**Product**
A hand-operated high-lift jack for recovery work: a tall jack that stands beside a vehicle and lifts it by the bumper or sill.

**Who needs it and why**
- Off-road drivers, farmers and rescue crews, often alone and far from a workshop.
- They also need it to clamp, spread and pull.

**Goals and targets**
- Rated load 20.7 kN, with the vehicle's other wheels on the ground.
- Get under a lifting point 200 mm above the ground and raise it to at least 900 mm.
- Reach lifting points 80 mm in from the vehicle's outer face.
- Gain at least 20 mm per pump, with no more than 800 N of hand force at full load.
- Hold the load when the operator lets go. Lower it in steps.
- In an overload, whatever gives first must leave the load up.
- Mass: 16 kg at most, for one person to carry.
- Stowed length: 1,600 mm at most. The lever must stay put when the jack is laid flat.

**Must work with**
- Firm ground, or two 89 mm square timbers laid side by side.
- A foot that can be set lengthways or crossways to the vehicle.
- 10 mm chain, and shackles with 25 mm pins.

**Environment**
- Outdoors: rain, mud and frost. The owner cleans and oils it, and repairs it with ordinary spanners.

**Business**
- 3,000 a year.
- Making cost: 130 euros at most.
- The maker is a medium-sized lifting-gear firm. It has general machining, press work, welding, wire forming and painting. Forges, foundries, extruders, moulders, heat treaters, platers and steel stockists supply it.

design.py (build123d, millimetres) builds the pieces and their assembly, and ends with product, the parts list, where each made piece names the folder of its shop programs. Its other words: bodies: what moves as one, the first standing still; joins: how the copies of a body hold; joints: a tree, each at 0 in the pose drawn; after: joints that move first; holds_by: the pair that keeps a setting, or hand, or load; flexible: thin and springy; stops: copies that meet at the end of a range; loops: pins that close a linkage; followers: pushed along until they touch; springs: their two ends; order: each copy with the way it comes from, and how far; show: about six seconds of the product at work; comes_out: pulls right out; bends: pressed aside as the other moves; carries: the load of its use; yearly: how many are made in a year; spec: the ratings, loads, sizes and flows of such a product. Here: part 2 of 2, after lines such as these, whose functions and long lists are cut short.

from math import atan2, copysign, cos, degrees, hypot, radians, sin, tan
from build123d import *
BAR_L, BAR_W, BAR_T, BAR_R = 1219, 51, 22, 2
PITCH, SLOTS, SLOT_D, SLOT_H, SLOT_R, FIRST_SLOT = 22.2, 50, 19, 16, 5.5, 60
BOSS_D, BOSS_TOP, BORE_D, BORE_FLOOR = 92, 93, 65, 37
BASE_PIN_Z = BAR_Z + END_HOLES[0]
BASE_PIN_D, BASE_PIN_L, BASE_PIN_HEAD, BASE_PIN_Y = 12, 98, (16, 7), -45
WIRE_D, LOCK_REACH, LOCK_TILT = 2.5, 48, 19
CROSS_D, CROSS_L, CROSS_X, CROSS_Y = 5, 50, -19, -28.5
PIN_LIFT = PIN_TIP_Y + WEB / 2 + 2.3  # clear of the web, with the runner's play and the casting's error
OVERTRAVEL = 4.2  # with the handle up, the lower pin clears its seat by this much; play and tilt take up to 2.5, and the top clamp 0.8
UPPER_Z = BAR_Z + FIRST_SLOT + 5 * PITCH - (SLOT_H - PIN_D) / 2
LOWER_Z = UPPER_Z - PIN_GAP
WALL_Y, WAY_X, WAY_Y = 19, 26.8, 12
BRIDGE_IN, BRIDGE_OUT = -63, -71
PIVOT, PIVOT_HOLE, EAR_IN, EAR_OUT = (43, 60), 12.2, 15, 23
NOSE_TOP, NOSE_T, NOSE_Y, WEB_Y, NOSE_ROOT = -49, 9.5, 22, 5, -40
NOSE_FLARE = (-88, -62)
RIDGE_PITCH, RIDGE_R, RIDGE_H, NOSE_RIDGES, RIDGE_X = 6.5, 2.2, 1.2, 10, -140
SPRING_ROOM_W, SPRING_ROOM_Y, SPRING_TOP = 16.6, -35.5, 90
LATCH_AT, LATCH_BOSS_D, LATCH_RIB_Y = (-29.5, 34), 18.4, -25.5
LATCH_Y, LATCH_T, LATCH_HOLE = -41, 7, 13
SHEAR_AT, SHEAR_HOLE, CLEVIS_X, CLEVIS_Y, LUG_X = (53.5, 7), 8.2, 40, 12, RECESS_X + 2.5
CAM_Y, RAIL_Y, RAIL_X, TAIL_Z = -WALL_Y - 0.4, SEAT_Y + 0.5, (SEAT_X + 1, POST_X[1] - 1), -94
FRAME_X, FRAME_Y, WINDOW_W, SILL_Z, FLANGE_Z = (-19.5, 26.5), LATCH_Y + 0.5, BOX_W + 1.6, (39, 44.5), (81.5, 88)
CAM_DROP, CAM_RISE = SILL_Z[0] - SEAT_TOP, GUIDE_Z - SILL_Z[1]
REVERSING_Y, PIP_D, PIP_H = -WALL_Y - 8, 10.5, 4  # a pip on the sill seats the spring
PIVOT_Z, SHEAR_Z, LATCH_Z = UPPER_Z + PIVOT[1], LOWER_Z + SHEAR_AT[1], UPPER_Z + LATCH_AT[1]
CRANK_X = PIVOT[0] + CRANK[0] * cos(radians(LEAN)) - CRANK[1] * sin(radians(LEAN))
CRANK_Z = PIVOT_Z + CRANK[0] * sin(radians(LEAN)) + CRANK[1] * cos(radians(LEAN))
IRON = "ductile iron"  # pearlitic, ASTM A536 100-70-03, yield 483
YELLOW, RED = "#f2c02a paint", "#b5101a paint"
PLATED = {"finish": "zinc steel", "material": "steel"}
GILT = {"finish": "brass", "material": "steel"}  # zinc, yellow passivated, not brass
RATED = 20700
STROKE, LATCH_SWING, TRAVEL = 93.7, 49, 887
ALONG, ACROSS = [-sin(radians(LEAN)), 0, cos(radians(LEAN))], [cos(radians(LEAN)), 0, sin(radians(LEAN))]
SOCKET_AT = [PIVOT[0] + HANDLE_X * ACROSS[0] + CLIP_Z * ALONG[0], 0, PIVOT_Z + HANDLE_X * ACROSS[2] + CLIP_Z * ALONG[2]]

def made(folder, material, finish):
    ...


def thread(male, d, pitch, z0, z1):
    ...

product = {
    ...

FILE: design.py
    "pieces": {
        "Base": made("base", "aluminium A356", "#8f0a12 paint"),  # heat treated to T6 before it is machined
        "Swivel": made("swivel", IRON, "blackened steel"),  # black zinc flake
        "Bar": made("bar", "alloy steel 42CrMo4", "black paint"),
        "Large runner": made("large_runner", IRON, YELLOW),
        "Small runner": made("small_runner", IRON, YELLOW),
        "Cam bar": made("cam_bar", IRON, YELLOW),
        "Latch": made("latch", IRON, RED),
        "Handle socket": made("handle_socket", IRON, YELLOW),
        "Pitman": made("pitman", IRON, YELLOW),
        "Top clamp": made("top_clamp", IRON, "#cc1a1c paint"),
        "Handle": made("handle", "alloy steel 42CrMo4", RED),  # tube sold hardened and tempered, yield 750
        "Climbing pin": made("climbing_pin", "alloy steel 42CrMo4", GILT["finish"]),
        "Pin spring": made("pin_spring", "spring steel", "zinc steel"),
        "Reversing spring": made("reversing_spring", "spring steel", "blackened steel"),  # black zinc flake
        "Handle clip": {**made("handle_clip", "spring steel", "zinc steel"), "flexible": True},
        "Base pin": {"bought": "wire lock pin 12 x 98", **PLATED},
        "Base pin wire": {"bought": "wire lock pin 12 x 98", **PLATED, "material": "spring steel", "flexible": True},
        "Cross pin": {"bought": "ISO8752 spring pin 5x50", **PLATED},  # spring pins are slotted, and 0.4 larger until driven
        "Handle bolt": {"bought": "ISO4014 M5x45 with thread lock", **PLATED, "threads": thread(True, 5, 0.8, -29, -45)},
        "Pitman pin": {"bought": "ISO8734 hardened dowel pin 12x28", **GILT},
        "Latch screw": {"bought": "ISO4017 M8x20 with thread lock", **GILT, "threads": thread(True, 8, 1.25, 0, -20)},
        "Latch washer": {"bought": "ISO7093 M8 large washer", **GILT},
        "Pivot bolt": {"bought": "ISO4014 M12x80 class 10.9", **GILT, "threads": thread(True, 12, 1.75, -50, -80)},
        "Pivot washer": {"bought": "ISO7089 M12", **PLATED},
        "Pivot nut": {"bought": "ISO7040 M12"},  # both lock nuts are run up snug, and leave the forks free
        "Shear bolt": {"bought": "ISO4014 M8x65 class 6.8", **GILT, "threads": thread(True, 8, 1.25, -43, -65)},  # class to ISO 898-1; shears at about 31 kN on the nose
        "Shear washer": {"bought": "ISO7089 M8", **PLATED},
        "Shear nut": {"bought": "ISO7040 M8"},
        "Clamp bolt": {"bought": "DIN603 M12x70 cup square bolt, class 8.8", **PLATED, "threads": thread(True, 12, 1.75, -40, -70)},
        "Clamp washer": {"bought": "plain washer 13 x 28 x 2.5", **GILT},
        "Wing nut": {"bought": "wing nut M12, DIN 315 American form", **GILT, "threads": thread(False, 12, 1.75, 0, 11)},
    },

    "bodies": {
        "base": ["Base-1"],
        "base pin": ["Base pin-1"],
        "pin wire": ["Base pin wire-1"],
        "post": ["Swivel-1", "Bar-1", "Top clamp-1", "Clamp bolt-1", "Clamp washer-1", "Wing nut-1"],
        "small runner": ["Small runner-1", "Shear bolt-1", "Shear washer-1", "Shear nut-1"],
        "large runner": ["Large runner-1", "Pivot bolt-1", "Pivot washer-1", "Pivot nut-1", "Latch screw-1", "Latch washer-1"],
        "handle": ["Handle socket-1", "Handle-1", "Handle bolt-1"],
        "clip": ["Handle clip-1"],
        "pitman pin": ["Pitman pin-1"],
        "pitman": ["Pitman-1"],
        "upper pin": ["Climbing pin-1", "Cross pin-1"],
        "lower pin": ["Climbing pin-2", "Cross pin-2"],
        "cam bar": ["Cam bar-1"],
        "latch": ["Latch-1"],
    },
    "joins": [["Cross pin-1", "Climbing pin-1", "press"], ["Cross pin-2", "Climbing pin-2", "press"]],
    "joints": [
        {"name": "wire", "type": "hinge", "on": "base pin", "moves": "pin wire", "at": [0, BASE_PIN_Y - BASE_PIN_HEAD[1] / 2, BASE_PIN_Z],
         "axis": [sin(radians(LOCK_TILT)), 0, -cos(radians(LOCK_TILT))], "range": [0, 120], "holds_by": ["Base pin wire-1", "Base pin-1"]},
        {"name": "unpin", "type": "slide", "on": "base", "moves": "base pin", "at": [0, 0, BASE_PIN_Z], "axis": [0, -1, 0], "range": [0, BASE_PIN_L + 5],
         "comes_out": True, "after": {"wire": 120}},
        {"name": "swivel", "type": "hinge", "on": "base", "moves": "post", "at": [0, 0, BORE_FLOOR], "axis": [0, 0, 1], "after": {"wire": 120, "unpin": BASE_PIN_L + 5}},
        # With the latch down and no load, the gear falls a little further, until the large runner stands on the base
        {"name": "climb", "type": "slide", "on": "post", "moves": "small runner", "at": [0, 0, LOWER_Z], "axis": [0, 0, 1], "range": [-OVERTRAVEL, TRAVEL],
         "after": {"pump": 5, "clip": 180}, "holds_by": ["Climbing pin-2", "Bar-1"]},  # so, handle and clip pass the top clamp
        # The large runner slides on the bar too, and stands on the upper pin while the handle is raised
        {"name": "lift", "type": "slide", "on": "small runner", "moves": "large runner", "at": [0, 0, UPPER_Z], "axis": [0, 0, 1]},
        {"name": "pump", "type": "hinge", "on": "large runner", "moves": "handle", "at": [PIVOT[0], 0, PIVOT_Z], "axis": [0, 1, 0], "range": [0, STROKE],
         "holds_by": ["Handle clip-1", "Bar-1"]},  # the clip holds it only when upright, and a hand elsewhere
        {"name": "clip", "type": "hinge", "on": "handle", "moves": "clip", "at": SOCKET_AT, "axis": ALONG, "after": {"pump": 30},
         "holds_by": ["Handle clip-1", "Handle socket-1"]},
        {"name": "pitman pin", "type": "hinge", "on": "handle", "moves": "pitman pin", "at": [CRANK_X, 0, CRANK_Z], "axis": [0, 1, 0]},
        {"name": "link", "type": "hinge", "on": "small runner", "moves": "pitman", "at": [SHEAR_AT[0], 0, SHEAR_Z], "axis": [0, 1, 0]},
        {"name": "upper pin", "type": "slide", "on": "large runner", "moves": "upper pin", "at": [0, -WALL_Y, UPPER_Z], "axis": [0, -1, 0], "range": [0, PIN_LIFT]},
        {"name": "lower pin", "type": "slide", "on": "small runner", "moves": "lower pin", "at": [0, -WALL_Y, LOWER_Z], "axis": [0, -1, 0], "range": [0, PIN_LIFT]},
        {"name": "latch", "type": "hinge", "on": "large runner", "moves": "latch", "at": [LATCH_AT[0], LATCH_Y, LATCH_Z], "axis": [0, 1, 0], "range": [0, LATCH_SWING],
         "holds_by": ["Cam bar-1", "Latch-1"]},
        {"name": "reverse", "type": "slide", "on": "large runner", "moves": "cam bar", "at": [RAIL_X[1], RAIL_Y, UPPER_Z], "axis": [0, 0, -1], "range": [-CAM_RISE, CAM_DROP]},
    ],
    "loops": [{"between": ["pitman", "pitman pin"], "at": [CRANK_X, 0, CRANK_Z], "axis": [0, 1, 0]}],
    # A loaded pin is held by friction, and the cam bar waits on its cross pin. Once the pin is unloaded, the ramp wedges it out
    "followers": [{"joint": "upper pin", "between": ["Climbing pin-1", "Bar-1"], "toward": -1},
                  {"joint": "lower pin", "between": ["Climbing pin-2", "Bar-1"], "toward": -1},
                  {"joint": "reverse", "between": ["Cam bar-1", "Latch-1", "Cross pin-1", "Cross pin-2"], "toward": 1}],
    "stops": [{"joint": "pump", "at": 0, "between": ["Handle-1", "Top clamp-1"]},
              {"joint": "pump", "at": STROKE, "between": ["Handle socket-1", "Pitman-1"]},
              {"joint": "climb", "at": TRAVEL, "between": ["Large runner-1", "Top clamp-1"]},
              {"joint": "latch", "at": LATCH_SWING, "between": ["Latch-1", "Large runner-1"]}],
    "bends": [["Handle clip-1", "Bar-1"], ["Base pin wire-1", "Base pin-1"]],

    "springs": [
        {"copy": "Pin spring-1", "from": ["large runner", [0, BRIDGE_IN, UPPER_Z]], "to": ["upper pin", [0, CROSS_Y - CROSS_D / 2, UPPER_Z]]},
        {"copy": "Pin spring-2", "from": ["small runner", [0, BRIDGE_IN, LOWER_Z]], "to": ["lower pin", [0, CROSS_Y - CROSS_D / 2, LOWER_Z]]},
        {"copy": "Reversing spring-1", "from": ["cam bar", [0, REVERSING_Y, UPPER_Z + SILL_Z[1]]], "to": ["large runner", [0, REVERSING_Y, UPPER_Z + SPRING_TOP]]}],
    "order": [
        {"put": ["Base-1"]},
        {"put": ["Swivel-1"], "from": [0, 0, 1], "travel": 60},
        {"put": ["Bar-1"], "from": [0, 0, 1], "travel": 50},
        {"put": ["Base pin-1", "Base pin wire-1"], "from": [0, -1, 0], "travel": 110},
        {"group": "gear", "steps": [
            {"put": ["Large runner-1"]},
            {"put": ["Small runner-1"], "from": [1, 0, 0], "travel": 80},
            {"put": ["Reversing spring-1"], "path": [[0, 0, -29], [0, -60, 0]]},
            {"put": ["Cam bar-1"], "path": [[0, 0, -PIP_H - 1], [0, -21, 0], [0, 0, 200]]},
            {"group": "lever", "steps": [
                {"put": ["Handle socket-1"]},
                {"put": ["Handle clip-1"], "from": ALONG, "travel": 25},
                {"put": ["Handle-1"], "from": ALONG, "travel": 90},
                {"put": ["Handle bolt-1"], "from": ACROSS, "travel": 55},
                {"put": ["Pitman-1"], "from": [0, 0, -1], "travel": 60},
                {"put": ["Pitman pin-1"], "from": [0, -1, 0], "travel": 45}]},
            {"put": ["@lever"], "from": [1, 0, 0], "travel": 80},
            {"put": ["Pivot bolt-1"], "from": [0, -1, 0], "travel": 100},
            {"put": ["Pivot washer-1"], "from": [0, 1, 0], "travel": 30},
            {"put": ["Pivot nut-1"], "from": [0, 1, 0], "travel": 30},
            {"put": ["Shear bolt-1"], "from": [0, -1, 0], "travel": 100},
            {"put": ["Shear washer-1"], "from": [0, 1, 0], "travel": 30},
            {"put": ["Shear nut-1"], "from": [0, 1, 0], "travel": 30},
            {"put": ["Latch-1"], "from": [0, -1, 0], "travel": 40},
            {"put": ["Latch washer-1"], "from": [0, -1, 0], "travel": 30},
            {"put": ["Latch screw-1"], "from": [0, -1, 0], "travel": 40}]},
        {"put": ["@gear"], "from": [0, 0, 1], "travel": BAR_L},
        {"put": ["Pin spring-1"], "path": [[0, 0, -85], [0, -60, 0]]},
        {"put": ["Pin spring-2"], "path": [[0, 0, -40], [0, -60, 0]]},
        {"put": ["Climbing pin-1", "Climbing pin-2"], "from": [0, -1, 0], "travel": 80},
        {"put": ["Cross pin-1", "Cross pin-2"], "from": [1, 0, 0], "travel": 110},
        {"put": ["Top clamp-1"], "from": [0, 0, 1], "travel": 70},
        {"put": ["Clamp bolt-1"], "from": [0, 1, 0], "travel": 80},
        {"put": ["Clamp washer-1"], "from": [0, -1, 0], "travel": 30},
        {"put": ["Wing nut-1"], "from": [0, -1, 0], "travel": 30}],

    "show": [*[step for k in (1, 2) for step in ({"move": {"pump": 80, "climb": (k - 1) * PITCH - OVERTRAVEL}, "seconds": 1.2},
                                                    {"move": {"pump": 0, "climb": k * PITCH}, "seconds": 1.2})],
             {"move": {"latch": LATCH_SWING}, "seconds": 0.6}, {"move": {"pump": 72, "climb": PITCH - OVERTRAVEL}, "seconds": 1}, {"move": {"pump": 0, "climb": PITCH}, "seconds": 1}],
    "carries": [{"on": ["Large runner-1"], "newtons": RATED}],  # in clamping and winching, the middle of the top clamp's jaw and its eyes bear as much
    "spec": {"work": [{"drive": "pump", "by": "arm", "out": "lift", "travel": PITCH, "newtons": RATED}],
             "loads": [{"on": "Large runner-1", "newtons": RATED, "way": [0, 0, -1], "at": [x, 0, UPPER_Z + NOSE_TOP]} for x in (NOSE_FLARE[0], RIDGE_X)],  # both ends of the grip
             "use": "outdoor"},
}
